We need a gripper head for the gantry loader on our twin-spindle lathes, about 200 a year. It's a swivelling head with two three-jaw grippers. At the pallet one gripper faces down, at the chuck one faces sideways, and the two have to change places so a single visit takes the finished part out and puts the blank in. Parts are round, up to 80 mm across, 50 mm long and 2 kg, one in each gripper. The swap should take no more than 1 s. Customers make their own fingers, and each jaw needs at least 5 mm of travel. As the jaws let go, the blank may still be 3 mm off the chuck's stop, so push it home with at least 20 N.

The ram clamps a rectangular flange, 98 mm toward the chuck, 100 mm across and 7.5 mm thick. Down the ram come six 4 mm air tubes (6 bar, but it can be anything from 3 to 8) and one M12 eight-pin sensor cable with 24 V DC. There's no motor cable. Parked at either end, keep the head within 290 mm high, 250 mm long and 160 mm across, leads included, and under 8 kg. We want to trim each end of the swing by 2° either way.

It lives in coolant and chips and does a swap a minute, two shifts, for five years. The control must know whether each gripper is open, holding or shut on nothing, and which end the swing is at. If the air fails with the head standing still, a held part must not drop. The buyers are turning shops that run the cells and pay for the repairs themselves, so their own fitter must be able to change a switch or a whole gripper without opening the swivel drive.

The designer's answer:

**1. What the loads are**

- Grip: I take twice the part's weight for gantry jerks, 2 × 2 × 9.81 = 39 N. The push toward the chuck's stop adds up to 40 N, so the jaws must hold 79 N by friction.
- Swing: the worst case is one part only, halfway round.
- Life: a swap a minute over two shifts is about 1.2 million swaps in five years.

**2. One half turn about a 45° axis**

If the swivel axis leans 45° between "down" and "sideways", half a turn exchanges the two grippers exactly. It needs two end stops and no middle position. A horizontal axis with the grippers at right angles loses: a quarter turn brings the blank to the chuck but leaves the finished part pointing up, so putting it down takes a third position.

The carrier is a right-angled block with two gripper seats, each 46 mm from the point where all three axes meet. A triangular bracket carries the swivel housing, and a spacer joins the bracket to the ram.

A 50 mm part has its centre 46 + 63 + 25 = 134 mm out, or 95 mm from the swivel axis. One part alone then asks for 2 × 9.81 × sin 45° × 0.095 = 1.3 N m.

**3. Two racks on one pinion**

The ram brings air and no motor supply, so air turns the head. A vane drive would be shorter, but its seals have corners. Round pistons take standard O-rings that the buyer's fitter can replace.

- Two 25 mm pistons on a 15 mm pitch radius give 2 × 491 mm² × 0.6 MPa × 0.015 m = 8.8 N m at 6 bar. Allowing 30% for friction leaves 6.2 N m, and 3.1 N m at 3 bar.
- One rack would leave 1.5 N m at 3 bar against the 1.3 needed, and would push the pinion sideways. Two on opposite sides cancel that push.
- The pinion has 20 teeth of module 1.5, so each rack travels π × 15 = 47 mm.
- The 25 mm bearings stand 32 mm apart. Both parts at twice their weight put 55 N across the axis, which loads the lower bearing with 55 × 145 / 32 = 250 N. Braking adds (2.1 + 2.2) J / 9 mm × 36 / 32 = 540 N on average, and the head's own weight less than the parts do. Even a braking peak of twice that keeps the sum under 1.6 kN, below a 6805's static rating of about 2.6 kN.
- Four M3 screws hold the output flange on the shaft. Four hollow spring pins take the reversing torque: at 8 bar, 11.8 N m / (4 × 8.25 mm) = 360 N each, against 7.7 kN in single shear. Air passes through the pins, so they need no room of their own.

**4. Stopping without hammering the gears**

A steel dog on the carrier meets a stop 48 mm from the axis, so the teeth don't have to brake the head and its parts. The parts and head have about 0.046 kg m². At twice the mean speed of 277°/s that is 2.1 J. The drive at 8 bar adds 11.8 N m × 0.19 rad = 2.2 J. The absorber is rated at 20 J.

The dog moves on an arc and would push an absorber rod sideways. A hardened striker in a plain bush takes that side load and uses 9 of the absorber's 10 mm. The sleeve around it is the fixed stop, and screwing it in or out trims the end by 3°. Two set screws in the lower cap back up the racks.

**5. Air and signals through the turning joint**

Looped tubes and leads would flex at every swap among chips. Instead, the shaft's tail runs in a distributor sleeve with five seals and four air channels, and a six-way slip ring sits on its hollow end: 24 V, 0 V and four signals. The sleeve floats by 0.15 mm so that it follows the shaft. Two boards in a closed, vented room join everything to one M12 socket.

**6. Grip by a hooked wedge, kept by springs**

- A 54 mm piston on an 18 mm stem pulls with 2,036 mm² × 0.6 MPa × 0.9 = 1,100 N. The 35° wedge multiplies by 1.43 before friction. I leave that gain to friction and count on 1,100 N over the three jaws.
- Smooth, oily fingers (friction 0.1) then hold 110 N against 79 N. A 40 mm piston would hold only 54 N.
- The piston's 8.6 mm stroke gives each jaw 6.0 mm.
- Six springs push toward shut with 405 N when open, 300 N at mid-stroke and 195 N when shut. Wire of 1 mm would give 196 N at mid-stroke: smooth fingers would then hold 75 N at 3 bar against 79 N, and serrated ones without air perhaps only 49 N against 60 N. The 1.1 mm wire is stressed to about 1,110 MPa, so it is shot-peened chromium-silicon valve-spring wire.
- Two switches per gripper read adjustable cams in the jaws: both on is open, one is holding, none is empty.

**7. A sprung star for the last millimetres**

A three-armed plate in front of each gripper gives way by 5 mm and pushes with 22 to 40 N. Its three pins run both in bushes and by wider skirts, to keep a blank that isn't square from jamming it.

**8. Materials and making, at 200 a year**

- Spacer, bracket, housing, caps, carrier, stop blocks and holders: aluminium 6061-T6, milled from block. Castings would need tools and still have most faces and bores machined. Pockets therefore have cutter radii, and air lines are straight drillings.
- Gripper bodies, pistons, rear covers and distributor: aluminium, turned first. Bodies and swivel housing are hard anodised against wear.
- Pinion shaft, plungers and jaws: 16MnCr5, case hardened and ground where they run.
- Racks, dog and stop sleeves: 42CrMo4, induction hardened locally.
- Stars, front covers, hatch, shims and other flat metal pieces: laser-cut sheet.
- Bought: bearings, seals, absorbers, M8 switches, slip ring, connectors, fittings and fasteners.

Of each pair of dowels, one enters a round hole and the other a slot, so pieces interchange without fitting.

**9. Order of assembly**

1. Put the seals on the distributor and slide it into the bracket.
2. Slide each rack into the housing with one seal on, and fit the other where it comes out, so that no seal crosses the pinion cavity.
3. Fit pinion, bearings, lip seal, circlip, slip ring and caps. Screw the housing to the bracket.
4. Fit output flange, carrier with dog, head board and sockets, then the stops and swivel switches.
5. Build each gripper, holding its piston against the springs in a hand press. Pass its switch plugs through the carrier, bolt it on with three M6 screws, and fit the star last.
6. Fit air fittings, flow controls, spacer with M12 socket, service cover, junction board and hatch. Test for leaks, then set stops and cams.

**10. Service**

A gripper comes off after its star, three screws and two plugs. Once the check valves are in, its part must be taken out and its closing line bled first. Tubes and speed needles are reached through a covered window in the spacer, with the head on the ram.

**11. Check against the brief**

The piloted check valves called for below are still missing from the model that follows, and hold up its release. Their make, their place in the spacer, their pilot lines and their bleeds have to be worked out.

| Target | Verdict |
|---|---|
| Swap within 1 s | To be tested; the flow controls are set for 0.65 s, which gives 0.95 s with the control's wait for the stop, where 0.8 s would give 1.1 s. To be timed at 3 bar with the check valves in |
| Hold 2 kg at 6 bar | To be tested; 110 N calculated with smooth fingers against 79 N, less what long fingers lose by friction in the jaw guides |
| Hold at 3 bar | To be tested; smooth fingers hold 55 N by air alone, and 0.1 × (550 + 300) = 85 N with the springs if bored to grip at mid-stroke, just 6 N to spare. Serrated ones hold 137 N by air alone, calculated at friction 0.25. Test this with long fingers, that 3 bar still opens the jaws (2,290 mm² × 0.3 MPa × 0.9 = 618 N calculated against the springs' 405 N), and that the springs, whose pockets can't grow, last 1.2 million grips |
| Swing at 3 bar | To be tested; 3.1 N m calculated against 1.3, or 1.8 if the seals' friction doesn't fall with the pressure |
| Room for two parts of 80 × 50 mm | Met; with the stars pressed in they stand (104 − 40) × √2 = 91 mm apart |
| Jaw travel 5 mm | Met, 6.0 mm |
| Push 20 N over 3 mm | To be tested; from fully pressed in, the springs give 40 N falling to 29 N over 3 mm, less guide friction |
| Ram flange | Met, 98 × 100 × 7.5 mm |
| Tubes, cable | Met, six 4 mm fittings and one M12 socket |
| 290 × 250 × 160 mm | Met, 261 × 224 × 137 mm with lead loops at both ends; the check valves may raise the spacer by 29 mm at most |
| 8 kg | Estimated at 6 to 7 kg; to be weighed |
| Trim 2° | Met, 3° |
| Gripper and end signals | Met if the fingers close on the part between 1 and 5 mm of jaw travel, and with the delay below |
| Part stays when air fails | Missed with smooth fingers (43 N against 60 N); to be tested with serrated ones bored to grip at mid-stroke, 107 N before friction in the gripper, or 75 N if friction takes the wedge's gain. For smooth fingers, a piloted check valve in each closing line at the head must trap the air, and how long it stays above 1.7 bar, where 0.1 × (2,036 mm² × 0.17 MPa × 0.9 + 300 N) = 61 N, has to be tested |
| Coolant, chips, five years | To be tested over 1.2 million swaps in coolant and chips, above all the seals, slip ring, absorbers and jaw guides |
| Switch or gripper change | Met; the drive stays shut |

Weak spots, of which the first two stay open:

- The jaws run in open slots, so chips must be cleaned out and the guides greased. The coolant test has to show how often; if that is more than the shops can do, the slots need wipers.
- The swivel has no brake. Without air a loaded side gripper can swing down, so the gantry's valves must trap the air. A burst or pulled tube would still free it, so both swivel lines need piloted check valves at the head too, and all four valves a bleed for the fitter, who has to prop the head before bleeding a swivel line; the spacer may have to grow for them.
- The swivel switch sees the dog about 8° before the stop (8 mm at 55 mm radius), so the control waits 0.3 s.
- A jaw switch's plug has to go back through a 7 mm hole behind the gripper, so the fitter may have to take the gripper off to change the switch.
- Halfway round, the far corner of a full-size part sweeps a radius of 141 mm, so the gantry must back away from the chuck before the swap.

design.py (build123d, millimetres) builds the pieces and their assembly, and ends with product, the parts list, where each made piece names the folder of its shop programs. Its other words: bodies: what moves as one, the first standing still; joins: how the copies of a body hold; joints: a tree, each at 0 in the pose drawn; flexible: thin and springy; stops: copies that meet at the end of a range; loops: pins that close a linkage; couples: gears, screws, belts and cables; followers: pushed along until they touch; springs: their two ends; cables: drawn only; order: each copy with the way it comes from, and how far; show: about six seconds of the product at work; stands: false if it is held, hung or bolted down; mounted: what a wall, door or bench holds; along: threaded on before the wire is fixed; part_of: the larger machine; yearly: how many are made in a year; spec: the ratings, loads, sizes and flows of such a product; drives: what moves each axis; tools: tool points with their payload. Part 1 of 4:

FILE: design.py
"""Swivel head with two three-jaw grippers, for the gantry loader of a lathe."""

import math
from dataclasses import dataclass

from build123d import *


# Head frame: x, y, z from the point where the swivel axis and both gripper axes meet.
# Swivel frame: u down the housing, y across it, w up the swivel axis.
# Gripper frame: z from the mounting face to the jaws, x along the first jaw.
LEAN = 45
SIDES = (-1, 1)  # near, far
SWIVEL = Plane.XY.rotated((0, LEAN, 0))
UP, DOWN = Vector(0, 0, 1), Vector(0, 0, -1)

# Threads, drills and seals
PITCH = {3: 0.5, 4: 0.7, 5: 0.8, 6: 1.0}
CLEAR = {3: 3.4, 4: 4.5, 5: 5.5, 6: 6.6}
SINK = {3: 6, 4: 7.5, 5: 9.5, 6: 11}
HEAD = {3: (5.5, 2.5), 4: (7, 3), 5: (8.5, 4), 6: (10, 5)}  # ISO 4762: head, key
POINT, REAM_SHORT = 140, 0.8  # a reamer stops this far short of the drill
TIGHT = 0.02  # dowels and bushes are pressed into holes this much under size
PIN_LEAD = 0.3  # lead-in of dowel holes
PIN_SLOT_PLAY, PIN_SLOT_RUN = 0.04, 1  # of two dowels, one enters a reamed hole and the other a slot that is this much wider and longer
SLIP = 0.3  # play round cut sheet and behind a floating ring
LEAD = 0.5  # lead-in of bores, spigots and seats
CORD, GLAND_W, GLAND_FACE, GLAND_DEEP = 1.5, 2, 1.15, 1.2  # O-rings are squeezed by a fifth
PISTON_CORD, PISTON_GLAND_W, PISTON_GLAND_DEEP = 2, 2.6, 1.7
ROTARY_CORD, ROTARY_DEEP = 1.78, 1.6  # the X-rings on the turning shaft are squeezed by a tenth
RING_LAND = 2  # from an opening to the middle of the O-ring that runs round it
AIR_D, PORT_M = 2.5, 5
PORT_RING = (5, 0.75)  # recess for an O-ring 3 x 1

# Spacer
LEFT, RIGHT = -10, 88
BRACKET_TOP, SPACER_TOP = 90, 152
FOOT_W, FOOT_T, WAIST_W, FLANGE_W, FLANGE_T = 94, 7, 53, 100, 7.5
OPENING_L, OPENING_W, OPENING_R = 85, 38, 12
MIDDLE = (LEFT + RIGHT) / 2
FLOOR = BRACKET_TOP + FOOT_T
SPACER_SCREWS = [(x, side * y) for x, y in ((6, 13), (58.5, 13.5)) for side in SIDES]
SPACER_PINS = [(10, side * 23) for side in SIDES]
VALVE_Y, FITTING_Y, FITTING_ROOM = 9, 6, 5
SOCKET_X, SOCKET_M, SOCKET_AF = 71, 12, 14  # a socket wrench, 20 across, comes down the opening onto the sensor socket
NEEDLE_Z, NEEDLE_ANGLES = 108, (80, 90)
WINDOW_AT, WINDOW_L, WINDOW_H, WINDOW_R = (42, 119), 68, 38, 8.5  # tubes, plug and speed needles are reached through the far wall
SERVICE_L, SERVICE_H, SERVICE_T, SERVICE_R = 86, 43, 1.5, 4
SERVICE_SCREWS = [(a * 38.5, b * 15) for a in SIDES for b in SIDES]

# Bracket
WEB_W, RECESS_X, RECESS_Z, RECESS_R, TIP_LAND = 78, 7, 79, 7, 1.5
WELL_END, WELL_Y, WELL_STEPS = 76, (21, 36), ((30, 60), (42, 46))  # cable wells, each step's x and floor
CROSSWAY_X, CROSSWAY_FLOOR, WELL_R = (65.5, 83), 76, 6.5
BAY_Y, BAY_Z, BAY_FLOORS, BAY_R = 33, (21.5, 39.5, 52), (66, 79), 4.5  # the board's bay in the back; its two arms open into the wells
HATCH_W, HATCH_H, HATCH_T, VENT_HOLE, VENT_D = 75, 50, 2.5, 3, 10
HATCH_SCREWS = [(side * y, up * 21) for side in SIDES for y in (13, 31) for up in SIDES]
ENTRY_AT, ENTRY_D = (-1.5, 74.5), 7  # u, w of the switch leads' entry; a lead's plug passes it
SIDE_PORT_AT = (15.5, 73)
PLATE_AT, PLATE_L, PLATE_W, PLATE_R, PLATE_T = (34, 64), 29, 18, 3, 0.5

# Junction board and its JST GH connectors
BOARD_L, BOARD_W, BOARD_R, BOARD_T = 65, 17, 4, 1.6
BOARD_SCREW_Y, BOARD_HOLE, BOSS_D, BOSS_H = 6, 3.2, 7, 1
HARNESS_Y, LEAD_HEADER_Y = 18, 29  # the socket's wires on the near side, the slip ring's on the far side; a swivel switch on each
CONTACT_PITCH, HEADER_H, MATED_H, WIRE_D = 1.25, 4.2, 7.3, 1.1

# Slip ring: a capsule on the shaft's tail, with both halves held in rubber
STATOR_D, STATOR_W, STATOR_SEAT, STATOR_SLEEVE_L = 12.4, (97, 110.5), (15, 15.5), 8
ROTOR_D, ROTOR_W, RING_WAYS, RING_WIRE_D = 5, (90, 101), 6, 0.8
ROTOR_BUSH_D = 8.5  # a tube 4 x 8 as it sits on the rotor; the shaft's bore squeezes its wall by a seventh

# Head board: four M5 sockets for the jaw switches and a JST SH header for the slip ring, in the carrier's far side
SOCKETS_U, SOCKETS_W = (-16.5, -5.5, 5.5, 16.5), -10.5
SOCKET_SPAN, SOCKET_PINS, SOCKET_PIN_HOLE = SOCKETS_U[-1] - SOCKETS_U[0], ((0, -1.3), (0, 1.3), (1.3, 0)), 0.7  # brown, blue and black, seen on the mating face
SOCKET_PADS = [(-x, y) for x, y in SOCKET_PINS]  # the same from the board's top: the sockets stand under it
SOCKET_THREAD, SOCKET_COLLAR, M5_PLUG_END = 7, 2, 31
HEAD_BOARD_W, HEAD_POCKET_W, HEAD_POCKET_FLOOR, WIRE_SLOT = 11, 12, 19, 6
SOCKET_PLATE_L, SOCKET_PLATE_W, SOCKET_PLATE_T, SOCKET_PLATE_SCREW = 65, 21, 4, 28
FINE_PITCH, FINE_MATED_H = 1, 6.3

# Swivel housing and caps
HOUSING_L, HOUSING_TOP, HOUSING_BOTTOM = 146, 54, 14.5
LOBE_Y, LOBE_W, LOBE_R = 32, 34, 20
STEP_Y, STEP_W, KEEL_Y = 41, 26, 33
HALF_WIDTH = LOBE_Y + LOBE_R
BOSS_R, RELIEF_R, RELIEF_W = 50, 60.5, 18.5
NOSE_R, NOSE_W = 21, 10.5
GROOVE_Y, GROOVE_WIDTH, GROOVE_FLOOR, GROOVE_END = 45, 3, 46, 29
PAD_Y, PAD_RUN_OUT = 47.5, (15, 5)
MARK_Y, MARK_U = 51.6, (-72, -60)
BORE_D, BORE_Y, BORE_W = 25, 24.5, 35
CAVITY_D = 34
BEARING_BORE, BEARING_D, BEARING_W, BEARING_AT = 25, 37, 7, (15, 47)  # 6805-2RS; the upper one locates the shaft
JOURNAL_D, UPPER_SEAT_D = BEARING_BORE + 0.01, BEARING_D - 0.01  # k5 and M7; the lower outer ring slides in H7
PRELOAD_H, LIP_SEAL_W = 1.3, 4  # a wave washer presses that ring outward with 150 N; the lip seal lies under it
SHAFT_CLIP_D, SHAFT_CLIP_SLOT, SHAFT_CLIP_T = 23.9, 1.3, 1.2  # DIN 471
FACE_RINGS = (42, 56, 70)  # O-rings between housing and bracket
RING_MAINS, MAIN_WIDTH, MAIN_DEEP = (25.25, 32.25), 3, 2  # each feeds two diagonal chambers
CHANNEL_Y, CHANNEL_D = 8.25, 4.5
MOUNT_U = (-53, -42.5, 42.5, 53)
MOUNT_PINS = [(side * 24, -side * 34) for side in SIDES]
UPPER_CAP_L, LOWER_CAP_L, CAP_BOTTOM, CAP_EDGE = 15, 36, 14, 0.8
CAP_ROOT_R = 3
CAP_SCREWS = [(-46, 36), (46, 36), (0, BORE_W - 13), (0, BORE_W + 13)]
CAP_GRIP = {UPPER_CAP_L: 8.5, LOWER_CAP_L: 27.5}
CAP_POCKET, CAP_POCKET_AT, CAP_POCKET_FLOOR = (31, 19, 5.5), (23, 41.5), 6
ADJUSTER_Y, ADJUSTER_W, ADJUSTER_L, ADJUSTER_IN = 20, 26, 45, 0.5  # back-up stops of the racks, 3.6 degrees past the sleeves
SPANNER_Y, SPANNER_W, SPANNER_T = (26, 49), 29, 9.5  # room in the lower cap for the spanner on each absorber's nut
CAP_RING, CAP_RING_Y, CAP_DISH_D, CAP_DISH_DEEP = 32, 21.75, 30, 2

# Racks and pinion
MODULE, TEETH, PRESSURE_ANGLE, BACKLASH = 1.5, 20, 20, 0.08
PITCH_R = MODULE * TEETH / 2
SWING = 180
RACK_STROKE = PITCH_R * math.radians(SWING)
RACK_L, RACK_D, RACK_FLAT, RACK_GAPS = 96, 24.7, 72, 15
RACK_SEAL, RACK_BAND, BAND_W, BAND_T = 44.5, 39.5, 4, 1.5  # so far apart that neither seal has to cross the pinion cavity
RACK_HOLLOW = (12, 42)
SHAFT_ENDS, SHOULDER_D, GEAR_FACE = (7.5, 96), 28.4, 18
TAIL_D, TAIL_FROM, CABLE_BORE = 24, 57, 8
DRIVE_FLAT, FLAT_PLAY = 11.25, 0.04  # the flange's flats; the shaft's lie this much further in; four screws clamp the joint, and four pins take its torque
SHAFT_FLAT = DRIVE_FLAT - FLAT_PLAY
DUCT_R, INLET_COVE = 8.25, (4, 0.5)  # each air inlet lies in a cove, so that no seal meets its edge
DUCT_ANGLES, HUB_ANGLES = (45, 135, 225, 315), (0, 90, 180, 270)
DUCT_PIN_D, DUCT_PIN_L, DUCT_PIN_SEATS = 4.5, 8, (4, 4.5)  # ISO 8752 spring pins, through which the air passes; their seats in shaft and flange
DUCT_PIN_RING = (7, 0.8)  # recess for the O-ring 5 x 1 round each pin

# Air distributor
SLEEVE_D, SLEEVE_END, COLLAR_D, COLLAR_END, CLIP_ROOM = 32, 94.5, 39, 60, (34.5, 57.5)
SEAL_PITCH, AIR_GROOVE_W, AIR_GROOVE_DEEP, SLEEVE_PIN_R = 7.5, 3, 1.3, 17.75
SLEEVE_FLOAT, SEAT_RELIEF = 0.15, (0.6, 3.2, 5)  # the sleeve follows the shaft; depth, floor and mouth of the ramped groove at each air line
SEALS_W = [62 + k * SEAL_PITCH for k in range(5)]
AIR_W = [w + SEAL_PITCH / 2 for w in SEALS_W[:-1]]

# Output flange, carrier and dog
OUTPUT_D, OUTPUT_FROM, OUTPUT_TO = 59, 6.5, 17.5
SPIGOT_D, SPIGOT_END, SPIGOT_SEAL, CUP_D, CUP_FLOOR = 30, 1, 3.5, 43, 10
SPIGOT_ROOM, DUCT_RING = 0.08, (PORT_RING[0], 0.7)  # the flange seats on its rim; four O-rings 3 x 1 in these recesses bridge the room under its spigot
HUB_D, HUB_TOP, DRAIN_ANGLES = 30, BEARING_AT[0] - 0.1, (163, 343)  # the lip seal runs on the hub; one drain is low at each end of the swing
OUTPUT_SCREWS = [(a * 21, b * 14.5) for a in SIDES for b in SIDES]
OUTPUT_PIN, OUTPUT_SCREW_SEAT = (25.5, 0), -29  # the spigot centres the carrier, so its dowel enters a radial slot
SEAT, LEG_END, LEG_T, CORNER, BACK = 46, 42, 12, 7, 3
CARRIER_W, CARRIER_WEB, CARRIER_RECESS_R, CARRIER_BOSS_R = 80, 56, 8, 40
CROSS_AT, CROSS_D = -24, 18
THREADING_Y, THREADING_D = 29, 14
LEAD_HOLE_Y, TOOLING_AT, TOOLING_HOLE = 31.75, (-12.5, -31.5), (4.5, 5)
SEAT_POCKET_X, SEAT_POCKET, SEAT_POCKET_DEEP = 14.5, (19, 44, 6.5), 13
NOTCH_X, NOTCH_W, NOTCH_DEEP, NOTCH_FROM = 17, 10, 3.5, (24, 34)
GUARD_X, GUARD_Z = 30.5, -41
DOG_BASE_L, DOG_BASE_W, DOG_BASE_Y = 41, (-17, 2), (25.5, 36)
DOG_T, DOG_Y, DOG_TOP, DOG_BEVEL, DOG_EDGE = 16, 59, 17.5, 8, 1
DOG_SCREWS = [(side * 13.5, -8.5) for side in SIDES]

# End stops
STOP_Y, STOP_W = 48, 14.5
BLOCK_U, BLOCK_W, BLOCK_Y, BLOCK_R = (31.5, 79.5), (3, 48), (36, 50, 60), 3.5
BLOCK_BEVEL, BLOCK_SHELF, BLOCK_SLOPE = 4, STEP_W - 0.4, (42.5, 17)
BLOCK_SCREWS = [(u, w) for u in (39.5, 66.5) for w in (30, 42)]
SPOT_FACE = (5.5, 1.5)  # where a spare thread for the block starts on the lobe's slope
KEY_AT, KEY_L, KEY_W, KEY_H, KEY_SUNK = (53, 36.5), 18, 8, 7, 3  # DIN 6885 A
ABSORBER_M, ABSORBER_PITCH, ABSORBER_STROKE = 16, 1.5, 10
STOP_D, STOP_L, STOP_AF, STOP_FLATS = 20, 50, 18, (11, 23)
STOP_MOUTH, STOP_ROOM = (11, 2), 61
# The dog meets a guided striker, which keeps side load off the absorber and leaves it 1 mm of its stroke
STRIKER_D, STRIKER_L, STRIKER_NOSE, STRIKER_HEAD, STRIKER_BUSH = 8, 25, (6, 5), (9.7, 2), (10, 12)
STRIKER_STROKE = STRIKER_L - STRIKER_HEAD[1] - STOP_MOUTH[1] - STRIKER_BUSH[1]
STOP_SHOULDER = STRIKER_L + ABSORBER_STROKE - STRIKER_STROKE
NUT_AF, NUT_T = 19, 6

# Switches
SWITCH_D, SWITCH_Y, SWITCH_L, SWITCH_TAIL, LEAD_D = 8, 55, 36, 12, 2.4
HOLDER_L, HOLDER_W, HOLDER_Y, HOLDER_R, SLIT = 26, (26.5, 44.5), 62, 3.5, 1
HOLDER_SCREWS, PINCH_SCREW = [(-8, 31), (-8, 40)], (8, 35.5)
SHIM_T = 1.5
HOLDER_BACK, HOLDER_MIDDLE = PAD_Y + SHIM_T, sum(HOLDER_W) / 2

# Gripper
GRIPPER_D, GRIPPER_H, COVER_T = 78, 52, 5
JAW_ANGLES, ARM_ANGLES = (0, 120, 240), (60, 180, 300)
FACET_R, BOLT_R, BOLT_SEAT = 27, 32.5, 30.5
SLOT_FLOOR, SLOT_ROOF, SLOT_WIDE, SLOT_NARROW = 34, 45, 22, 13
CYLINDER_D, CYLINDER_TOP, SCALLOP_AT, SCALLOP_D, SCALLOP_W = 54, 24, 23.5, 16, 2  # the scallop lets the closing air in
STEM_D, LOBE_WELL_R, LOBE_WELL_FLOOR = 18, 21, 28.5
PISTON_T, PISTON_STROKE, PISTON_PILOT, PISTON_LAND_D, PISTON_BOSS = 6.6, 8.6, 2, 27, (48.4, 3.2)
PISTON_SEAL, PISTON_PIN_R, BOLT_SINK, WASHER_D, WASHER_T = 19.9, 6, 3, 9, 1
WEDGE, WEDGE_TOP_R, WEDGE_TIP_R, WEDGE_FROM, WEDGE_TO = 35, 12, 21, 37.5, 51.5
RIB_W, RIB_NECK, RIB_T, WEDGE_ROOT_R = 8.8, 4.8, 3, 3
HOOK_PLAY, HOOK_SIDE, LIP_ROOM = 0.03, 0.15, 3.3  # the hooks' working faces are ground
LOBE_WELL_W = RIB_W + 0.2  # the stem's bore and these wells guide the plunger up to the jaws' floor
# Six shot-peened springs of chromium-silicon valve-spring wire shut the jaws, with 405 N on the piston when open, 300 N at mid-stroke and 195 N when shut
GRIP_SPRING_D, GRIP_WIRE, GRIP_COILS, GRIP_FREE, GRIP_POCKET, GRIP_SEATS = 8, 1.1, 11, 33.5, 8.5, (15.4, 32.5)
GRIP_SPRING_R, GRIP_SPRING_ANGLES = 19, [a + side * 33 for a in JAW_ANGLES for side in SIDES]
JAW_STROKE = PISTON_STROKE * math.tan(math.radians(WEDGE))
JAW_END, JAW_NOSE, JAW_BEVEL, JAW_PLAY = 40, 13, 2, 0.03
JAW_PAD, JAW_TOP, NOSE_TOP = 20, GRIPPER_H + 0.5, GRIPPER_H - 0.2  # the finger's pad stands proud of the body; the nose runs under the front cover
JAW_NECK, FINGER_SCREWS = SLOT_NARROW - 0.3, (24, 33.5)
SENSE_W, SENSE_R, CAM_Z, CAM_SLOT = 9, 30.8, 37, (11, 3.2)  # the recess over the switch and the cam's slot, which both end round at SENSE_R
CAM_L, CAM_W, CAM_T = 9, 10.6, 3
# Each cam is slid to its switching point and clamped. One leaves its switch after 1 mm of jaw travel, the other 1 mm before the end:
# both on is open, one is gripped, none is shut on nothing
CAM_EDGES = (39, 34.8)
PORT_ANGLES, PORT_Z, RISER_R = (160, 200), 18, 30.5
INLET_X = -10
COVER_SCREW_R, COVER_SCREW_ANGLES, LOCATE_R, LOCATE_ANGLES = 31.5, (30, 150, 270), 33, (90, 330)
SENSOR_R, SENSOR_THREAD, SENSOR_L, SENSOR_TAIL_D = 35, 24, 38, 6.5
SENSOR_FACE = CAM_Z - 0.5
CLAMP_FLAT, CLAMP_Z, CLAMP_L, CLAMP_R, CLAMP_SCREW = 35.2, (18, 30), 26, (35.6, 42), 8.3

# Pusher star
STAR_R, STAR_ARM, STAR_BLEND, STAR_T, STAR_Z = 38, 13.5, 18, 4, 59
LID_R, LID_ARM, LID_BLEND, LID_T, LID_SCREW_R = 26.8, 14, 28, 2, 12.5
GUIDE_R, GUIDE_D = 21, 6
GUIDE_FLATS, BUSH_D, BUSH_L = (5, 3.5), 10, 6
SKIRT_L, SKIRT_BORE, SKIRT_ROOF = 14.5, 6.3, 2  # each pin runs in its bush and by its hollow skirt, a guide 20 mm long or more, so the star cannot cock
SPRING_BORE, SPRING_SEAT, SPRING_D, SPRING_WIRE, SPRING_COILS, SPRING_FREE = 8, 25.5, 6, 0.7, 12, 24.8  # three push with 22 to 40 N
STAR_TRAVEL = STAR_Z - GRIPPER_H - LID_T
GUIDE_FOOT = GRIPPER_H - BUSH_L - SKIRT_L
SPRING_TOP = GRIPPER_H - BUSH_L - SKIRT_ROOF
SPRING_L = SPRING_TOP - SPRING_SEAT


def polar(r, angle, z=0):
    return Vector(r * math.cos(math.radians(angle)), r * math.sin(math.radians(angle)), z)


def leaned(u, y, w):
    """A point of the swivel frame in the head frame."""
    return SWIVEL.from_local_coords((u, y, w))


def facing(point, way):
    """The place at a point whose z points that way."""
    return Location(Plane(point, z_dir=way))


@dataclass
class Holes:
    """A line of a piece's hole table: like holes that start at spots and run one way."""

    name: str
    spots: list
    way: Vector
    d: float  # drill, reamer or thread
    depth: float  # at full diameter
    thread: float = 0  # tapped depth
    pitch: float = 0
    reamed: bool = False
    sink: tuple = (0, 0)  # counterbore: diameter, depth
    lead: float = 0  # chamfer at the mouth
    flat: bool = False  # flat bottom
    above: float = 0  # metal that stands over the mouth

    def __post_init__(self):
        self.spots, self.way = [Vector(s) for s in self.spots], Vector(self.way).normalized()
        self.pitch = self.pitch or (PITCH[self.d] if self.thread else 0)
        self.drill = round(self.d - 0.2, 1) if self.reamed else round(self.d - self.pitch, 2)
        self.drilled = self.depth + REAM_SHORT * self.reamed

    def outline(self):
        mouth = (self.sink[0] or self.d) / 2
        points = [(0, -self.above), (mouth + self.lead, -self.above), (mouth + self.lead, 0), (mouth, self.lead)]
        if self.sink[0]:
            points += [(mouth, self.sink[1]), (self.d / 2, self.sink[1])]
        if self.thread or self.reamed:
            points += [(self.d / 2, self.thread or self.depth), (self.drill / 2, self.thread or self.depth)]
        tip = 0 if self.flat else self.drill / 2 / math.tan(math.radians(POINT / 2))
        return list(dict.fromkeys([*points, (self.drill / 2, self.drilled), (0, self.drilled + tip)]))

    def places(self, sunk=None):
        """Where screws or pins sit: on the counterbore's floor, or that far into the hole."""
        return [facing(s + self.way * (self.sink[1] if sunk is None else sunk), -self.way) for s in self.spots]


def tapped(name, spots, way, m, engaged, **more):
    thread = round(engaged + 1.6 * PITCH[m], 1)
    return Holes(name, spots, way, m, round(thread + 1.7 * PITCH[m], 1), thread=thread, **more)


def screw_holes(name, spots, way, m, thickness, sunk=0, **more):
    return Holes(name, spots, way, CLEAR[m], thickness + 0.3, sink=(SINK[m], sunk) if sunk else (0, 0), **more)


def pin_holes(name, spots, way, d, depth):
    return Holes(name, spots, way, d, depth, reamed=True, lead=PIN_LEAD)


class PinSlot:
    """Takes the second of two dowels. It points at the first one's hole, so it clocks the piece whatever their distance."""

    def __init__(self, pins, way, d, depth):
        first, second = map(Vector, pins)
        self.plane, self.width, self.depth = Plane(second, second - first, way), d + PIN_SLOT_PLAY, depth

    def outline(self, lead=0):
        with BuildSketch(self.plane) as sketch:
            SlotCenterToCenter(PIN_SLOT_RUN, self.width + 2 * lead)
        return sketch.sketch

    def cut(self):
        extrude(self.outline(), self.depth, mode=Mode.SUBTRACT)
        extrude(self.outline(PIN_LEAD), PIN_LEAD, taper=45, mode=Mode.SUBTRACT)


def table(*lines):
    return {line.name: line for line in lines}


def section(outline, plane=Plane.XZ):
    with BuildSketch(plane) as sketch:
        Polygon(*outline, align=None)
    return sketch.sketch


def drill(holes):
    """Cuts a hole table into the piece that is being built."""
    for line in holes.values():
        with BuildPart() as tool:
            revolve(section(line.outline()), Axis.Z)
        with Locations(*[facing(spot, line.way) for spot in line.spots]):
            add(tool.part, mode=Mode.SUBTRACT)


def groove(d0, d1, z, width):
    """Cuts a ring groove between two diameters, centred at z."""
    revolve(section([(d0 / 2, z - width / 2), (d1 / 2, z - width / 2), (d1 / 2, z + width / 2), (d0 / 2, z + width / 2)]), Axis.Z, mode=Mode.SUBTRACT)


def gland(line, plane):
    """Cuts an O-ring's groove into a face, along the rim of the sketch line."""
    with BuildSketch(plane) as band:
        offset(line, GLAND_W / 2, mode=Mode.ADD)
        offset(line, -GLAND_W / 2, mode=Mode.SUBTRACT)
    extrude(band.sketch, -GLAND_FACE, mode=Mode.SUBTRACT)


def mirrored(half):
    return [*half, *[(-a, b) for a, b in reversed(half)]]


LOW, HIGH = (Align.CENTER, Align.CENTER, Align.MIN), (Align.CENTER, Align.CENTER, Align.MAX)
W_WAY, Y_WAY, X_WAY = SWIVEL.z_dir, Vector(0, 1, 0), Vector(1, 0, 0)
SLOPE = (leaned(0, 0, HOUSING_TOP).X * 2)  # x + z on the bracket's sloping face


def ring_u(r, y):
    return math.sqrt(r * r - y * y)


# Six air lines come down the bracket: two to the ring mains, four to the distributor.
SWIVEL_FEEDS = [leaned(-ring_u(r, VALVE_Y), side * VALVE_Y, HOUSING_TOP) for r, side in zip(RING_MAINS, SIDES)]
GRIPPER_FEEDS = [leaned(-ring_u((SLEEVE_D + SEAT_RELIEF[0]) / 2, FITTING_Y), SIDES[k % 2] * FITTING_Y, w) for k, w in enumerate(AIR_W)]
FEEDS = SWIVEL_FEEDS + GRIPPER_FEEDS

SERVICE = Plane((WINDOW_AT[0], WAIST_W / 2, WINDOW_AT[1]), X_WAY, Y_WAY)
SPACER_DOWELS = [(x, y, BRACKET_TOP) for x, y in SPACER_PINS]
SPACER_SLOT = PinSlot(SPACER_DOWELS, UP, 5, 6.3)
SPACER_HOLES = table(
    screw_holes("screw holes", [(x, y, BRACKET_TOP) for x, y in SPACER_SCREWS], UP, 6, FOOT_T),
    pin_holes("dowel hole", SPACER_DOWELS[:1], UP, 5, 6.5),
    Holes("socket thread", [(SOCKET_X, 0, BRACKET_TOP)], UP, SOCKET_M, FOOT_T, thread=FOOT_T, pitch=1),
    tapped("cover threads", [SERVICE.from_local_coords(p) for p in SERVICE_SCREWS], -Y_WAY, 3, 4.5),
)


def make_spacer():
    with BuildPart() as spacer:
        half = [(FOOT_W / 2, BRACKET_TOP), (FOOT_W / 2, FLOOR), (WAIST_W / 2, FLOOR), (WAIST_W / 2, SPACER_TOP - FLANGE_T), (FLANGE_W / 2, SPACER_TOP - FLANGE_T), (FLANGE_W / 2, SPACER_TOP)]
        extrude(section(mirrored(half), Plane.YZ.offset(LEFT)), RIGHT - LEFT, dir=X_WAY)
        with BuildSketch(Plane.XY.offset(FLOOR)):
            with Locations((MIDDLE, 0)):
                RectangleRounded(OPENING_L, OPENING_W, OPENING_R)
        extrude(amount=SPACER_TOP - FLOOR, mode=Mode.SUBTRACT)
        with BuildSketch(Plane.XY.offset(BRACKET_TOP)):  # windows for the flow controls and the air fittings
            for feeds, width in ((SWIVEL_FEEDS, OPENING_W), (GRIPPER_FEEDS, 2 * (FITTING_Y + FITTING_ROOM))):
                with Locations(((feeds[0].X + feeds[-1].X) / 2, 0)):
                    RectangleRounded(abs(feeds[-1].X - feeds[0].X) + 2 * FITTING_ROOM, width, FITTING_ROOM)
        extrude(amount=FOOT_T, mode=Mode.SUBTRACT)
        with BuildSketch(SERVICE):
            RectangleRounded(WINDOW_L, WINDOW_H, WINDOW_R)
        extrude(amount=-WAIST_W / 2, mode=Mode.SUBTRACT)
        drill(SPACER_HOLES)
        SPACER_SLOT.cut()
    return spacer.part


def make_service_cover():
    with BuildPart() as cover:
        with BuildSketch():
            RectangleRounded(SERVICE_L, SERVICE_H, SERVICE_R)
            with Locations(*SERVICE_SCREWS):
                Circle(CLEAR[3] / 2, mode=Mode.SUBTRACT)
        extrude(amount=SERVICE_T)
    return cover.part


SIDE_PORT_Y = [side * ring_u(r, SIDE_PORT_AT[0]) for side, r in zip(SIDES, reversed(RING_MAINS))]
BRACKET_OUTLINE = [(LEFT, BRACKET_TOP), (LEFT, SLOPE - LEFT), (RIGHT - TIP_LAND, SLOPE - RIGHT + TIP_LAND), (RIGHT, SLOPE - RIGHT + TIP_LAND), (RIGHT, BRACKET_TOP)]
BOARD = Plane((BAY_FLOORS[0] + BOSS_H, 0, (BAY_Z[0] + BAY_Z[1]) / 2), Y_WAY, X_WAY)
HATCH = Plane((RIGHT - HATCH_T, 0, (BAY_Z[0] + BAY_Z[2]) / 2), Y_WAY, X_WAY)
BOARD_SCREWS = [(side * BOARD_SCREW_Y, 0) for side in SIDES]
HOUSING_DOWELS = [leaned(u, y, HOUSING_TOP) for u, y in MOUNT_PINS]
BRACKET_SLOT = PinSlot(HOUSING_DOWELS, W_WAY, 4, 5.5)
BRACKET_HOLES = table(
    tapped("spacer threads", [(x, y, BRACKET_TOP) for x, y in SPACER_SCREWS], DOWN, 6, 9),
    pin_holes("spacer dowels", SPACER_DOWELS, DOWN, 5 - TIGHT, 6),
    Holes("air ports", [(p.X, p.Y, BRACKET_TOP) for p in FEEDS], DOWN, PORT_M, 12, thread=6),
    *[Holes(f"air line {k + 1}", [(p.X, p.Y, BRACKET_TOP - 12)], DOWN, 2.8, round(BRACKET_TOP - 12 - p.Z + 2.3, 1)) for k, p in enumerate(FEEDS)],
    Holes("distributor seat", [leaned(0, 0, HOUSING_TOP)], W_WAY, SLEEVE_D, SHAFT_ENDS[1] + 0.5 - HOUSING_TOP, sink=(COLLAR_D + 0.4, COLLAR_END - HOUSING_TOP), lead=0.3, flat=True),
    Holes("slip ring seat", [leaned(0, 0, SHAFT_ENDS[1] + 0.5)], W_WAY, *STATOR_SEAT, lead=LEAD, flat=True),
    Holes("distributor pin", [leaned(SLEEVE_PIN_R, 0, COLLAR_END)], W_WAY, 2, 3.5),
    tapped("board threads", [BOARD.from_local_coords(p) for p in BOARD_SCREWS], -X_WAY, 3, 4.4),
    tapped("hatch threads", [HATCH.from_local_coords(p) for p in HATCH_SCREWS], -X_WAY, 3, 5.5),
    tapped("housing threads", [leaned(u, 0, HOUSING_TOP) for u in MOUNT_U], W_WAY, 5, 10.5),
    pin_holes("housing dowel", HOUSING_DOWELS[:1], W_WAY, 4, 5.5),
    Holes("side port risers", [leaned(SIDE_PORT_AT[0], y, HOUSING_TOP) for y in SIDE_PORT_Y], W_WAY, 3, SIDE_PORT_AT[1] - HOUSING_TOP),
    *[Holes(f"{name} side port", [leaned(SIDE_PORT_AT[0], side * WEB_W / 2, SIDE_PORT_AT[1])], -side * Y_WAY, PORT_M, round(WEB_W / 2 - abs(y) + 1.5, 1), thread=6.5, lead=0.6) for name, side, y in zip(("near", "far"), SIDES, SIDE_PORT_Y)],
    *[Holes(f"{name} lead entry", [leaned(ENTRY_AT[0], side * WEB_W / 2, ENTRY_AT[1])], -side * Y_WAY, ENTRY_D, WEB_W / 2 - WELL_Y[1] + 1.5) for name, side in zip(("near", "far"), SIDES)],
)
SLEEVE_MOUTH = [(0, COLLAR_END), (SLEEVE_D / 2 + LEAD, COLLAR_END), (SLEEVE_D / 2, COLLAR_END + LEAD), (0, COLLAR_END + LEAD)]


def seat_relief(w):
    deep, floor, mouth = SEAT_RELIEF
    return [(0, w - mouth / 2), (SLEEVE_D / 2, w - mouth / 2), (SLEEVE_D / 2 + deep, w - floor / 2), (SLEEVE_D / 2 + deep, w + floor / 2), (SLEEVE_D / 2, w + mouth / 2), (0, w + mouth / 2)]


def wells_line(land=0):
    """The mouth of both wells and the crossway, or a line that far outside it."""
    front, across, back = WELL_STEPS[0][0] - land, CROSSWAY_X[0] - land, CROSSWAY_X[1] + land
    half = [(back, WELL_Y[1] + land), (front, WELL_Y[1] + land), (front, WELL_Y[0] - land), (across, WELL_Y[0] - land)]
    with BuildSketch() as line:
        Polygon(*half, *[(x, -y) for x, y in reversed(half)], align=None)
        fillet([v for v in line.vertices() if not math.isclose(v.X, across)], WELL_R + land)
        fillet([v for v in line.vertices() if math.isclose(v.X, across)], WELL_R - land)
    return line.sketch


def bay_line(land=0):
    with BuildSketch() as line:
        RectangleRounded(2 * (BAY_Y + land), BAY_Z[2] - BAY_Z[0] + 2 * land, BAY_R + land)
    return line.sketch


def make_bracket():
    with BuildPart() as bracket:
        extrude(section(BRACKET_OUTLINE), FOOT_W / 2, both=True)
        for side in SIDES:
            with BuildSketch(Plane.XZ.offset(side * WEB_W / 2)):
                with Locations((RECESS_X, RECESS_Z)):
                    RectangleRounded(RIGHT - LEFT, RIGHT - LEFT + 2 * RECESS_R, RECESS_R, align=(Align.MIN, Align.MAX))
            extrude(amount=side * (FOOT_W - WEB_W) / 2, mode=Mode.SUBTRACT)
        for start, floor in WELL_STEPS:
            with BuildSketch(Plane.XY.offset(floor)):
                with Locations(*[((start + WELL_END) / 2, side * sum(WELL_Y) / 2) for side in SIDES]):
                    RectangleRounded(WELL_END - start, WELL_Y[1] - WELL_Y[0], WELL_R)
            extrude(amount=BRACKET_TOP - floor, mode=Mode.SUBTRACT)
        extrude(Pos(Z=CROSSWAY_FLOOR) * wells_line(), BRACKET_TOP - CROSSWAY_FLOOR, dir=UP, mode=Mode.SUBTRACT)
        gland(wells_line(RING_LAND), Plane.XY.offset(BRACKET_TOP))
        with BuildSketch(Plane.YZ.offset(BAY_FLOORS[0])) as bay:
            Polygon(*mirrored([(BAY_Y, BAY_Z[0]), (BAY_Y, BAY_Z[2]), (WELL_Y[0], BAY_Z[2]), (WELL_Y[0], BAY_Z[1])]), align=None)
            fillet(bay.vertices(), BAY_R)
        extrude(amount=RIGHT - BAY_FLOORS[0], mode=Mode.SUBTRACT)
        extrude(HATCH * bay_line(), BAY_FLOORS[1] - HATCH.origin.X, mode=Mode.SUBTRACT)
        with BuildSketch(BOARD):
            with Locations(*BOARD_SCREWS):
                Circle(BOSS_D / 2)
        extrude(amount=-BOSS_H)
        with BuildSketch(HATCH):
            RectangleRounded(HATCH_W, HATCH_H, WELL_R)
        extrude(amount=HATCH_T, mode=Mode.SUBTRACT)
        gland(bay_line(RING_LAND), HATCH)
        drill(BRACKET_HOLES)
        BRACKET_SLOT.cut()
        for outline in (SLEEVE_MOUTH, *map(seat_relief, AIR_W)):
            revolve(section(outline, Plane(SWIVEL.origin, SWIVEL.x_dir, -Y_WAY)), Axis(SWIVEL.origin, W_WAY), mode=Mode.SUBTRACT)
    return bracket.part


def make_junction_hatch():
    with BuildPart() as hatch:
        with BuildSketch():
            RectangleRounded(HATCH_W - 2 * SLIP, HATCH_H - 2 * SLIP, WELL_R - SLIP)
            with Locations(*HATCH_SCREWS):
                Circle(CLEAR[3] / 2, mode=Mode.SUBTRACT)
            Circle(VENT_HOLE / 2, mode=Mode.SUBTRACT)
        extrude(amount=HATCH_T)
    return hatch.part


def make_junction_board():
    with BuildPart() as board:
        with BuildSketch():
            RectangleRounded(BOARD_L, BOARD_W, BOARD_R)
            with Locations(*BOARD_SCREWS):
                Circle(BOARD_HOLE / 2, mode=Mode.SUBTRACT)
        extrude(amount=BOARD_T)
    return board.part


def make_rating_plate():
    with BuildPart() as plate:
        with BuildSketch():
            RectangleRounded(PLATE_L, PLATE_W, PLATE_R)
        extrude(amount=PLATE_T)
    return plate.part


END = HOUSING_L / 2
CHAMBERS = [(end, side, RING_MAINS[end != side]) for end in SIDES for side in SIDES]
BLOCK_THREADS = [(end * u, w) for u, w in BLOCK_SCREWS for end in SIDES]
SLOPING_THREADS = [(u, w) for u, w in BLOCK_THREADS if u < 0 and w > LOBE_W]
HOUSING_HOLES = table(
    *[tapped(f"{name} cap threads", [(end * END, y, w) for y, w in CAP_SCREWS], -end * X_WAY, 5, 7.5) for name, end in zip(("upper", "lower"), SIDES)],
    *[Holes(f"{name} cylinders", [(end * END, side * BORE_Y, BORE_W) for side in SIDES], -end * X_WAY, BORE_D, END, lead=LEAD, flat=True) for name, end in zip(("upper", "lower"), SIDES)],
    *[Holes(f"{name} channels", [(end * END, side * CHANNEL_Y, BORE_W) for side in SIDES], -end * X_WAY, CHANNEL_D, 51) for name, end in zip(("upper", "lower"), SIDES)],
    Holes("feed holes", [(end * ring_u(r, CHANNEL_Y), side * CHANNEL_Y, HOUSING_TOP) for end, side, r in CHAMBERS], DOWN, 2.8, HOUSING_TOP - BORE_W),
    Holes("pinion cavity", [(0, 0, NOSE_W)], UP, CAVITY_D, HOUSING_TOP - NOSE_W, flat=True),
    Holes("lower bearing seat", [(0, 0, NOSE_W)], UP, BEARING_D, BEARING_AT[0] + BEARING_W + PRELOAD_H - NOSE_W, lead=LEAD, flat=True),
    Holes("upper bearing seat", [(0, 0, HOUSING_TOP)], DOWN, UPPER_SEAT_D, HOUSING_TOP - BEARING_AT[1], lead=LEAD, flat=True),
    screw_holes("mounting holes", [(u, 0, RELIEF_W) for u in MOUNT_U], UP, 5, HOUSING_TOP - RELIEF_W, 6),
    pin_holes("dowel holes", [(u, y, HOUSING_TOP) for u, y in MOUNT_PINS], DOWN, 4 - TIGHT, 5),
    *[tapped(f"{name} block threads", [(u, side * BLOCK_Y[1], w) for u, w in BLOCK_THREADS if (u, w) not in SLOPING_THREADS], -side * Y_WAY, 5, 7.5, above=2) for name, side in zip(("near", "far"), SIDES)],
    *[tapped(f"{name} sloping threads", [(u, side * BLOCK_Y[1], w) for u, w in SLOPING_THREADS], -side * Y_WAY, 5, 7.5, sink=SPOT_FACE, above=2) for name, side in zip(("near", "far"), SIDES)],
    *[tapped(f"{name} holder threads", [(-side * u, side * PAD_Y, w) for u, w in HOLDER_SCREWS], -side * Y_WAY, 4, 6) for name, side in zip(("near", "far"), SIDES)],
)


def make_swivel_housing():
    with BuildPart() as housing:
        with BuildSketch(Plane.YZ):
            with Locations((0, LOBE_W)):
                SlotCenterToCenter(2 * LOBE_Y, 2 * LOBE_R)
            with Locations((0, STEP_W)):
                Rectangle(2 * HALF_WIDTH, LOBE_R, align=(Align.CENTER, Align.MAX), mode=Mode.SUBTRACT)
            Polygon(*mirrored([(KEEL_Y, HOUSING_BOTTOM), (STEP_Y, STEP_W)]), align=None)
        extrude(amount=END, both=True)
        with Locations((0, 0, LOBE_W)):
            Cylinder(BOSS_R, HOUSING_TOP - LOBE_W, align=LOW)
        with Locations((0, 0, RELIEF_W)):  # the dog swings in this relief
            Cylinder(RELIEF_R, RELIEF_W, align=HIGH, mode=Mode.SUBTRACT)
            Cylinder(NOSE_R, RELIEF_W - NOSE_W, align=HIGH)
        with BuildSketch(Plane.XY.offset(STEP_W)):  # pads for the switch holders
            for side in SIDES:
                with Locations((0, side * (PAD_Y + PAD_RUN_OUT[1]))):
                    Rectangle(HOLDER_L, 2 * PAD_RUN_OUT[1])
                for end, r in zip((side, -side), PAD_RUN_OUT):
                    with Locations((end * HOLDER_L / 2, side * (PAD_Y + r))):
                        Circle(r)
        extrude(amount=HOUSING_TOP - STEP_W, mode=Mode.SUBTRACT)
        with BuildSketch(Plane.XY.offset(GROOVE_FLOOR)):  # spare grooves; the switches sit in the holders
            with Locations(*[(end * END, side * GROOVE_Y) for end in SIDES for side in SIDES]):
                SlotCenterToCenter(2 * (END - GROOVE_END), GROOVE_WIDTH)
        extrude(amount=HOUSING_TOP - GROOVE_FLOOR, mode=Mode.SUBTRACT)
        for side in SIDES:
            for (u0, u1), y in (((BLOCK_U[0] - 0.5, END), BLOCK_Y[1]), (MARK_U, MARK_Y)):  # seat of the stop block, pad for the number
                with Locations(((u0 + u1) / 2, side * (y + 2), LOBE_W)):
                    Box(u1 - u0, 4, 2 * LOBE_R, mode=Mode.SUBTRACT)
            with BuildSketch(Plane.XZ.offset(side * (BLOCK_Y[1] - KEY_SUNK))):
                with Locations(*[(end * KEY_AT[0], KEY_AT[1]) for end in SIDES]):
                    SlotOverall(KEY_L, KEY_W, rotation=90)
            extrude(amount=side * KEY_H, mode=Mode.SUBTRACT)
        drill(HOUSING_HOLES)
        for ring in FACE_RINGS:
            groove(ring + CORD - GLAND_W, ring + CORD + GLAND_W, HOUSING_TOP - GLAND_FACE / 2, GLAND_FACE)
        for r in RING_MAINS:
            groove(2 * r - MAIN_WIDTH, 2 * r + MAIN_WIDTH, HOUSING_TOP - MAIN_DEEP / 2, MAIN_DEEP)
    return housing.part


def cap_holes(length):
    return table(
        screw_holes("screw holes", [(y, w, length) for y, w in CAP_SCREWS], DOWN, 5, length, length - CAP_GRIP[length]),
        Holes("air dishes", [(side * CAP_RING_Y, BORE_W, 0) for side in SIDES], UP, CAP_DISH_D, CAP_DISH_DEEP, flat=True),
    )


SPANNER_AT = BLOCK_U[1] + NUT_T / 2 - END
ADJUSTER_HOLES = table(
    Holes("adjuster holes", [(side * ADJUSTER_Y, ADJUSTER_W, 0) for side in SIDES], UP, CLEAR[6], LOWER_CAP_L - 14),
    Holes("adjuster threads", [(side * ADJUSTER_Y, ADJUSTER_W, LOWER_CAP_L) for side in SIDES], DOWN, 6, 14.5, thread=14.5),
)


def end_cap(length):
    """x across the housing, y up it, z away from the sealing face."""
    with BuildPart() as cap:
        with BuildSketch() as outline:
            Polygon(*mirrored([(KEEL_Y, CAP_BOTTOM), (STEP_Y, STEP_W), (HALF_WIDTH, STEP_W), (HALF_WIDTH, HOUSING_TOP)]), align=None)
            fillet([v for v in outline.vertices() if math.isclose(abs(v.X), STEP_Y)], CAP_ROOT_R)
            chamfer(outline.vertices().group_by(Axis.Y)[-1], CAP_EDGE)
        extrude(amount=length)
        with BuildSketch():
            with Locations(*[(side * CAP_RING_Y, BORE_W) for side in SIDES]):
                Circle((CAP_RING + CORD + GLAND_W) / 2)
                Circle((CAP_RING + CORD - GLAND_W) / 2, mode=Mode.SUBTRACT)
        extrude(amount=GLAND_FACE, mode=Mode.SUBTRACT)
        drill(cap_holes(length))
    return cap.part


def make_upper_cap():
    return end_cap(UPPER_CAP_L)


def make_lower_cap():
    with BuildPart() as cap:
        add(end_cap(LOWER_CAP_L))
        with BuildSketch(Plane.XY.offset(CAP_POCKET_FLOOR)):
            with Locations(*[(side * CAP_POCKET_AT[0], CAP_POCKET_AT[1]) for side in SIDES]):
                RectangleRounded(*CAP_POCKET)
        extrude(amount=LOWER_CAP_L - CAP_POCKET_FLOOR, mode=Mode.SUBTRACT)
        with BuildSketch(Plane.XZ.offset(-SPANNER_W)):
            with Locations(*[(side * sum(SPANNER_Y) / 2, SPANNER_AT) for side in SIDES]):
                SlotOverall(SPANNER_Y[1] - SPANNER_Y[0], SPANNER_T)
        extrude(amount=SPANNER_W, mode=Mode.SUBTRACT)
        drill(ADJUSTER_HOLES)
    return cap.part


RACK_PITCH_LINE = BORE_Y - PITCH_R
RACK_OUTLINE = [(RACK_D / 2 - LEAD, -RACK_L / 2), (RACK_D / 2, LEAD - RACK_L / 2), (RACK_D / 2, RACK_L / 2 - LEAD), (RACK_D / 2 - LEAD, RACK_L / 2)]
RACK_GROOVES = [(BORE_D - 2 * PISTON_GLAND_DEEP, RACK_SEAL, PISTON_GLAND_W), (BORE_D - 2 * BAND_T, RACK_BAND, BAND_W + 0.2)]
RACK_HOLES = table(*[Holes(f"{name} hollow", [(0, 0, end * RACK_L / 2)], end * DOWN, *RACK_HOLLOW) for name, end in zip(("upper", "lower"), SIDES)])


def make_rack_piston():
    with BuildPart() as rack:
        revolve(section([(0, -RACK_L / 2), *RACK_OUTLINE, (0, RACK_L / 2)]), Axis.Z)
        for d, z, width in RACK_GROOVES:
            for end in SIDES:
                groove(d, BORE_D, end * z, width)
        with Locations((RACK_PITCH_LINE + MODULE, 0, 0)):
            Box(RACK_D, RACK_D, RACK_FLAT, align=(Align.MIN, Align.CENTER, Align.CENTER), mode=Mode.SUBTRACT)
        half_gap, flank = math.pi * MODULE / 4 + BACKLASH / 2, math.tan(math.radians(PRESSURE_ANGLE))
        gap = [(RACK_PITCH_LINE + h, side * (half_gap + h * flank)) for h, side in ((-1.25 * MODULE, -1), (MODULE, -1), (MODULE, 1), (-1.25 * MODULE, 1))]
        with BuildSketch(Plane.XZ):
            with GridLocations(0, math.pi * MODULE, 1, RACK_GAPS):
                Polygon(*gap, align=None)
        extrude(amount=RACK_D / 2, both=True, mode=Mode.SUBTRACT)
        drill(RACK_HOLES)
    return rack.part


GEAR_ENDS = (BEARING_AT[0] + BEARING_W, BEARING_AT[1])
SHAFT_CLIP_W = BEARING_AT[1] + BEARING_W + SHAFT_CLIP_SLOT / 2
DUCTS = [polar(DUCT_R, a) for a in DUCT_ANGLES]


def shaft_outline(stock=0):
    """stock: left on the journals and the seal track for grinding."""
    journal, tail, tip = JOURNAL_D / 2 + stock, TAIL_D / 2 + stock, PITCH_R + MODULE
    return [
        (journal - LEAD, SHAFT_ENDS[0]), (journal, SHAFT_ENDS[0] + LEAD), (journal, GEAR_ENDS[0]), (SHOULDER_D / 2, GEAR_ENDS[0]),
        (SHOULDER_D / 2, BORE_W - GEAR_FACE / 2), (tip, BORE_W - GEAR_FACE / 2), (tip, BORE_W + GEAR_FACE / 2), (SHOULDER_D / 2, BORE_W + GEAR_FACE / 2),
        (SHOULDER_D / 2, GEAR_ENDS[1]), (journal, GEAR_ENDS[1]), (journal, TAIL_FROM), (tail, TAIL_FROM + LEAD), (tail, SHAFT_ENDS[1] - 1.5), (tail - LEAD, SHAFT_ENDS[1]),
    ]


SHAFT_HOLES = table(
    Holes("cable bore", [(0, 0, SHAFT_ENDS[1])], DOWN, CABLE_BORE, SHAFT_ENDS[1] - SHAFT_ENDS[0], lead=LEAD),
    Holes("upper ducts", [p + UP * SHAFT_ENDS[1] for p in DUCTS], DOWN, PORT_M, 42, thread=5.3),
    Holes("lower ducts", [p + UP * SHAFT_ENDS[0] for p in DUCTS], UP, PORT_M - PITCH[PORT_M], 47, sink=(DUCT_PIN_D, DUCT_PIN_SEATS[0])),
    tapped("flange threads", [polar(DUCT_R, a, SHAFT_ENDS[0]) for a in HUB_ANGLES], UP, 3, 4.7),
    *[Holes(f"air inlet {k + 1}", [polar(TAIL_D / 2, a, w)], -polar(1, a), AIR_D, TAIL_D / 2 - DUCT_R, above=0.5) for k, (a, w) in enumerate(zip(DUCT_ANGLES, AIR_W))],
)


def involute_gear():
    base, root = PITCH_R * math.cos(math.radians(PRESSURE_ANGLE)), PITCH_R - 1.25 * MODULE
    roll = lambda r: math.degrees(math.tan(math.acos(base / r)) - math.acos(base / r))
    half = 90 / TEETH - math.degrees(BACKLASH / 2 / PITCH_R) + roll(PITCH_R)
    radii = [base + (PITCH_R + MODULE + 0.1 - base) * k / 5 for k in range(6)]
    with BuildSketch() as tooth:
        with BuildLine():
            flanks = [Spline(*[polar(r, side * (half - roll(r))) for r in radii]) for side in SIDES]
            Line(flanks[0] @ 1, flanks[1] @ 1)
            Polyline(flanks[0] @ 0, polar(root - 0.5, -half), polar(root - 0.5, half), flanks[1] @ 0)
        make_face()
    with BuildSketch() as gear:
        Circle(root)
        with PolarLocations(0, TEETH):
            add(tooth.sketch)
    return gear.sketch


def make_pinion_shaft():
    with BuildPart() as shaft:
        extrude(involute_gear(), SHAFT_ENDS[1], dir=UP)
        revolve(section([(0, SHAFT_ENDS[0]), *shaft_outline(), (0, SHAFT_ENDS[1])]), Axis.Z, mode=Mode.INTERSECT)
        groove(SHAFT_CLIP_D, SHOULDER_D, SHAFT_CLIP_W, SHAFT_CLIP_SLOT)
        with Locations(*[(0, 0, w) for w in AIR_W]):
            Torus(TAIL_D / 2 + INLET_COVE[0] - INLET_COVE[1], INLET_COVE[0], mode=Mode.SUBTRACT)
        with Locations(*[(side * (SHAFT_FLAT + BEARING_BORE / 2), 0, BEARING_AT[0]) for side in SIDES]):  # two flats clock the output flange
            Box(BEARING_BORE, BEARING_BORE, BEARING_AT[0], align=HIGH, mode=Mode.SUBTRACT)
        drill(SHAFT_HOLES)
    return shaft.part


SLEEVE_OD, SLEEVE_ID, COLLAR_TOP = SLEEVE_D - 2 * SLEEVE_FLOAT, TAIL_D + 0.1, COLLAR_END - 0.1
SLEEVE_OUTLINE = [(COLLAR_D / 2 - 0.3, HOUSING_TOP), (COLLAR_D / 2, HOUSING_TOP + 0.3), (COLLAR_D / 2, COLLAR_TOP), (SLEEVE_OD / 2, COLLAR_TOP), (SLEEVE_OD / 2, SLEEVE_END - LEAD), (SLEEVE_OD / 2 - LEAD, SLEEVE_END)]
SLEEVE_BORE = [(CLIP_ROOM[0] / 2, HOUSING_TOP), (CLIP_ROOM[0] / 2, CLIP_ROOM[1]), (SLEEVE_ID / 2 + LEAD, CLIP_ROOM[1]), (SLEEVE_ID / 2, CLIP_ROOM[1] + LEAD), (SLEEVE_ID / 2, SLEEVE_END)]
OUTER_GROOVES, INNER_GROOVES = [[(deep, w, GLAND_W) for w in SEALS_W] + [(AIR_GROOVE_DEEP, w, AIR_GROOVE_W) for w in AIR_W] for deep in (GLAND_DEEP, ROTARY_DEEP)]

SLEEVE_HOLES = table(Holes("air holes", [(-SLEEVE_D / 2, 0, w) for w in AIR_W], X_WAY, 2, (SLEEVE_D - TAIL_D) / 2 + 0.5))
SLEEVE_NOTCH = 2.2


def make_distributor_sleeve():
    with BuildPart() as sleeve:
        revolve(section([*SLEEVE_OUTLINE, *reversed(SLEEVE_BORE)]), Axis.Z)
        for deep, w, width in OUTER_GROOVES:
            groove(SLEEVE_D - 2 * deep, COLLAR_D, w, width)
        for deep, w, width in INNER_GROOVES:
            groove(TAIL_D, TAIL_D + 2 * deep, w, width)
        with BuildSketch(Plane.XY.offset(COLLAR_END)):
            with Locations((SLEEVE_PIN_R + 2, 0)):
                SlotCenterToCenter(4, SLEEVE_NOTCH)
        extrude(amount=HOUSING_TOP - COLLAR_END, mode=Mode.SUBTRACT)
        drill(SLEEVE_HOLES)
    return sleeve.part


SEAT_PLAY = 0.015
SPIGOT_R = SPIGOT_D / 2 - SEAT_PLAY
OUTPUT_OUTLINE = [(SPIGOT_R - LEAD, SPIGOT_END), (SPIGOT_R, SPIGOT_END + LEAD), (SPIGOT_R, OUTPUT_FROM), (OUTPUT_D / 2 - 1, OUTPUT_FROM), (OUTPUT_D / 2, OUTPUT_FROM + 1), (OUTPUT_D / 2, OUTPUT_TO - 0.3), (OUTPUT_D / 2 - 0.3, OUTPUT_TO)]
OUTPUT_BORE = [(CUP_D / 2 + 0.3, OUTPUT_TO), (CUP_D / 2, OUTPUT_TO - 0.3), (CUP_D / 2, CUP_FLOOR), (HUB_D / 2, CUP_FLOOR), (HUB_D / 2, HUB_TOP - LEAD), (HUB_D / 2 - LEAD, HUB_TOP)]
OUTPUT_SLOT = PinSlot([(0, 0, OUTPUT_FROM), (*OUTPUT_PIN, OUTPUT_FROM)], UP, 4, 5.5)
OUTPUT_HOLES = table(
    Holes("cable bore", [(0, 0, SPIGOT_END)], UP, CABLE_BORE, CUP_FLOOR - SPIGOT_END, lead=LEAD),
    screw_holes("shaft screws", [polar(DUCT_R, a, SPIGOT_END) for a in HUB_ANGLES], UP, 3, SHAFT_ENDS[0] - SPIGOT_END, 3.2),
    Holes("air holes", [p + UP * SHAFT_ENDS[0] for p in DUCTS], DOWN, AIR_D, SHAFT_ENDS[0] - SPIGOT_END + 0.3, sink=(DUCT_PIN_D, DUCT_PIN_SEATS[1])),
    Holes("O-ring recesses", [p + UP * SHAFT_ENDS[0] for p in DUCTS], DOWN, *DUCT_PIN_RING, flat=True),
    Holes("carrier threads", [(u, y, OUTPUT_FROM) for u, y in OUTPUT_SCREWS], UP, 5, OUTPUT_TO - OUTPUT_FROM, thread=OUTPUT_TO - OUTPUT_FROM),
    *[Holes(f"drain {k + 1}", [polar(OUTPUT_D / 2, a, CUP_FLOOR + 1.4)], -polar(1, a), AIR_D, (OUTPUT_D - CUP_D) / 2 + 0.3, above=0.3) for k, a in enumerate(DRAIN_ANGLES)],
)


def make_output_flange():
    with BuildPart() as flange:
        revolve(section([(0, SPIGOT_END), *OUTPUT_OUTLINE, *OUTPUT_BORE, (0, HUB_TOP)]), Axis.Z)
        groove(SPIGOT_D - 2 * GLAND_DEEP, SPIGOT_D, SPIGOT_SEAL, GLAND_W)
        with BuildSketch(Plane.XY.offset(SHAFT_ENDS[0])):  # takes the shaft's end and its flats
            Circle(JOURNAL_D / 2 + SEAT_PLAY)
            Rectangle(2 * DRIVE_FLAT, CUP_D, mode=Mode.INTERSECT)
        extrude(amount=HUB_TOP - SHAFT_ENDS[0], mode=Mode.SUBTRACT)
        drill(OUTPUT_HOLES)
        OUTPUT_SLOT.cut()
    return flange.part


# The lower gripper hangs under the carrier; half a turn about the swivel axis gives the side gripper.
SEATS = {"lower": Plane((0, 0, -SEAT), X_WAY, DOWN), "side": Plane((-SEAT, 0, 0), UP, -X_WAY)}
INLETS = [Vector(INLET_X, side * DUCTS[0].Y, 0) for side in reversed(SIDES)]  # close, open
DUCT_FOOT = INLET_X * math.sqrt(2) - DUCTS[0].X  # w where a duct meets its inlet
CARRIER_OUTLINE = [(-SEAT, LEG_END), (-SEAT, CORNER - SEAT), (CORNER - SEAT, -SEAT), (LEG_END, -SEAT), (LEG_END, BACK - LEG_END), (BACK - LEG_END, LEG_END)]
CORNER_W = (CORNER - 2 * SEAT) / math.sqrt(2)
CROSS_W = CROSS_AT * math.sqrt(2)
PILOT_FLOOR = SPIGOT_END - SPIGOT_ROOM
DOG_RELIEF_D = 4
SOCKET_PLATE = Plane(leaned(0, CARRIER_WEB / 2, SOCKETS_W), SWIVEL.x_dir, Y_WAY)
HEAD_BOARD = Plane(leaned(0, CARRIER_WEB / 2 - SOCKET_COLLAR, SOCKETS_W), SWIVEL.x_dir, -Y_WAY)
SOCKET_PLATE_HOLES = [*[((u, 0), SOCKET_THREAD + 0.2) for u in SOCKETS_U], *[((side * SOCKET_PLATE_SCREW, 0), CLEAR[3]) for side in SIDES]]


def seat_holes(name, seat):
    on = lambda points: [seat.from_local_coords(p) for p in points]
    return [
        Holes(f"{name} gripper threads", on(polar(BOLT_R, a) for a in ARM_ANGLES), -seat.z_dir, 6, LEG_T + 0.8, thread=11.1),
        pin_holes(f"{name} gripper dowels", on(polar(LOCATE_R, a) for a in LOCATE_ANGLES), -seat.z_dir, 4 - TIGHT, 6.5),
        Holes(f"{name} air holes", on(INLETS), -seat.z_dir, 2.8, round(SEAT + leaned(DUCTS[0].X, 0, DUCT_FOOT).Z + 1, 1), sink=PORT_RING),
        Holes(f"{name} lead holes", on((-SENSOR_R / 2, side * LEAD_HOLE_Y, -NOTCH_DEEP) for side in SIDES), -seat.z_dir, ENTRY_D, LEG_T - NOTCH_DEEP + 0.3),
        tapped(f"{name} guard end thread", on([(LEG_END, 0, GUARD_Z + SEAT - 8.5)]), -seat.x_dir, 3, 4.5),
    ]
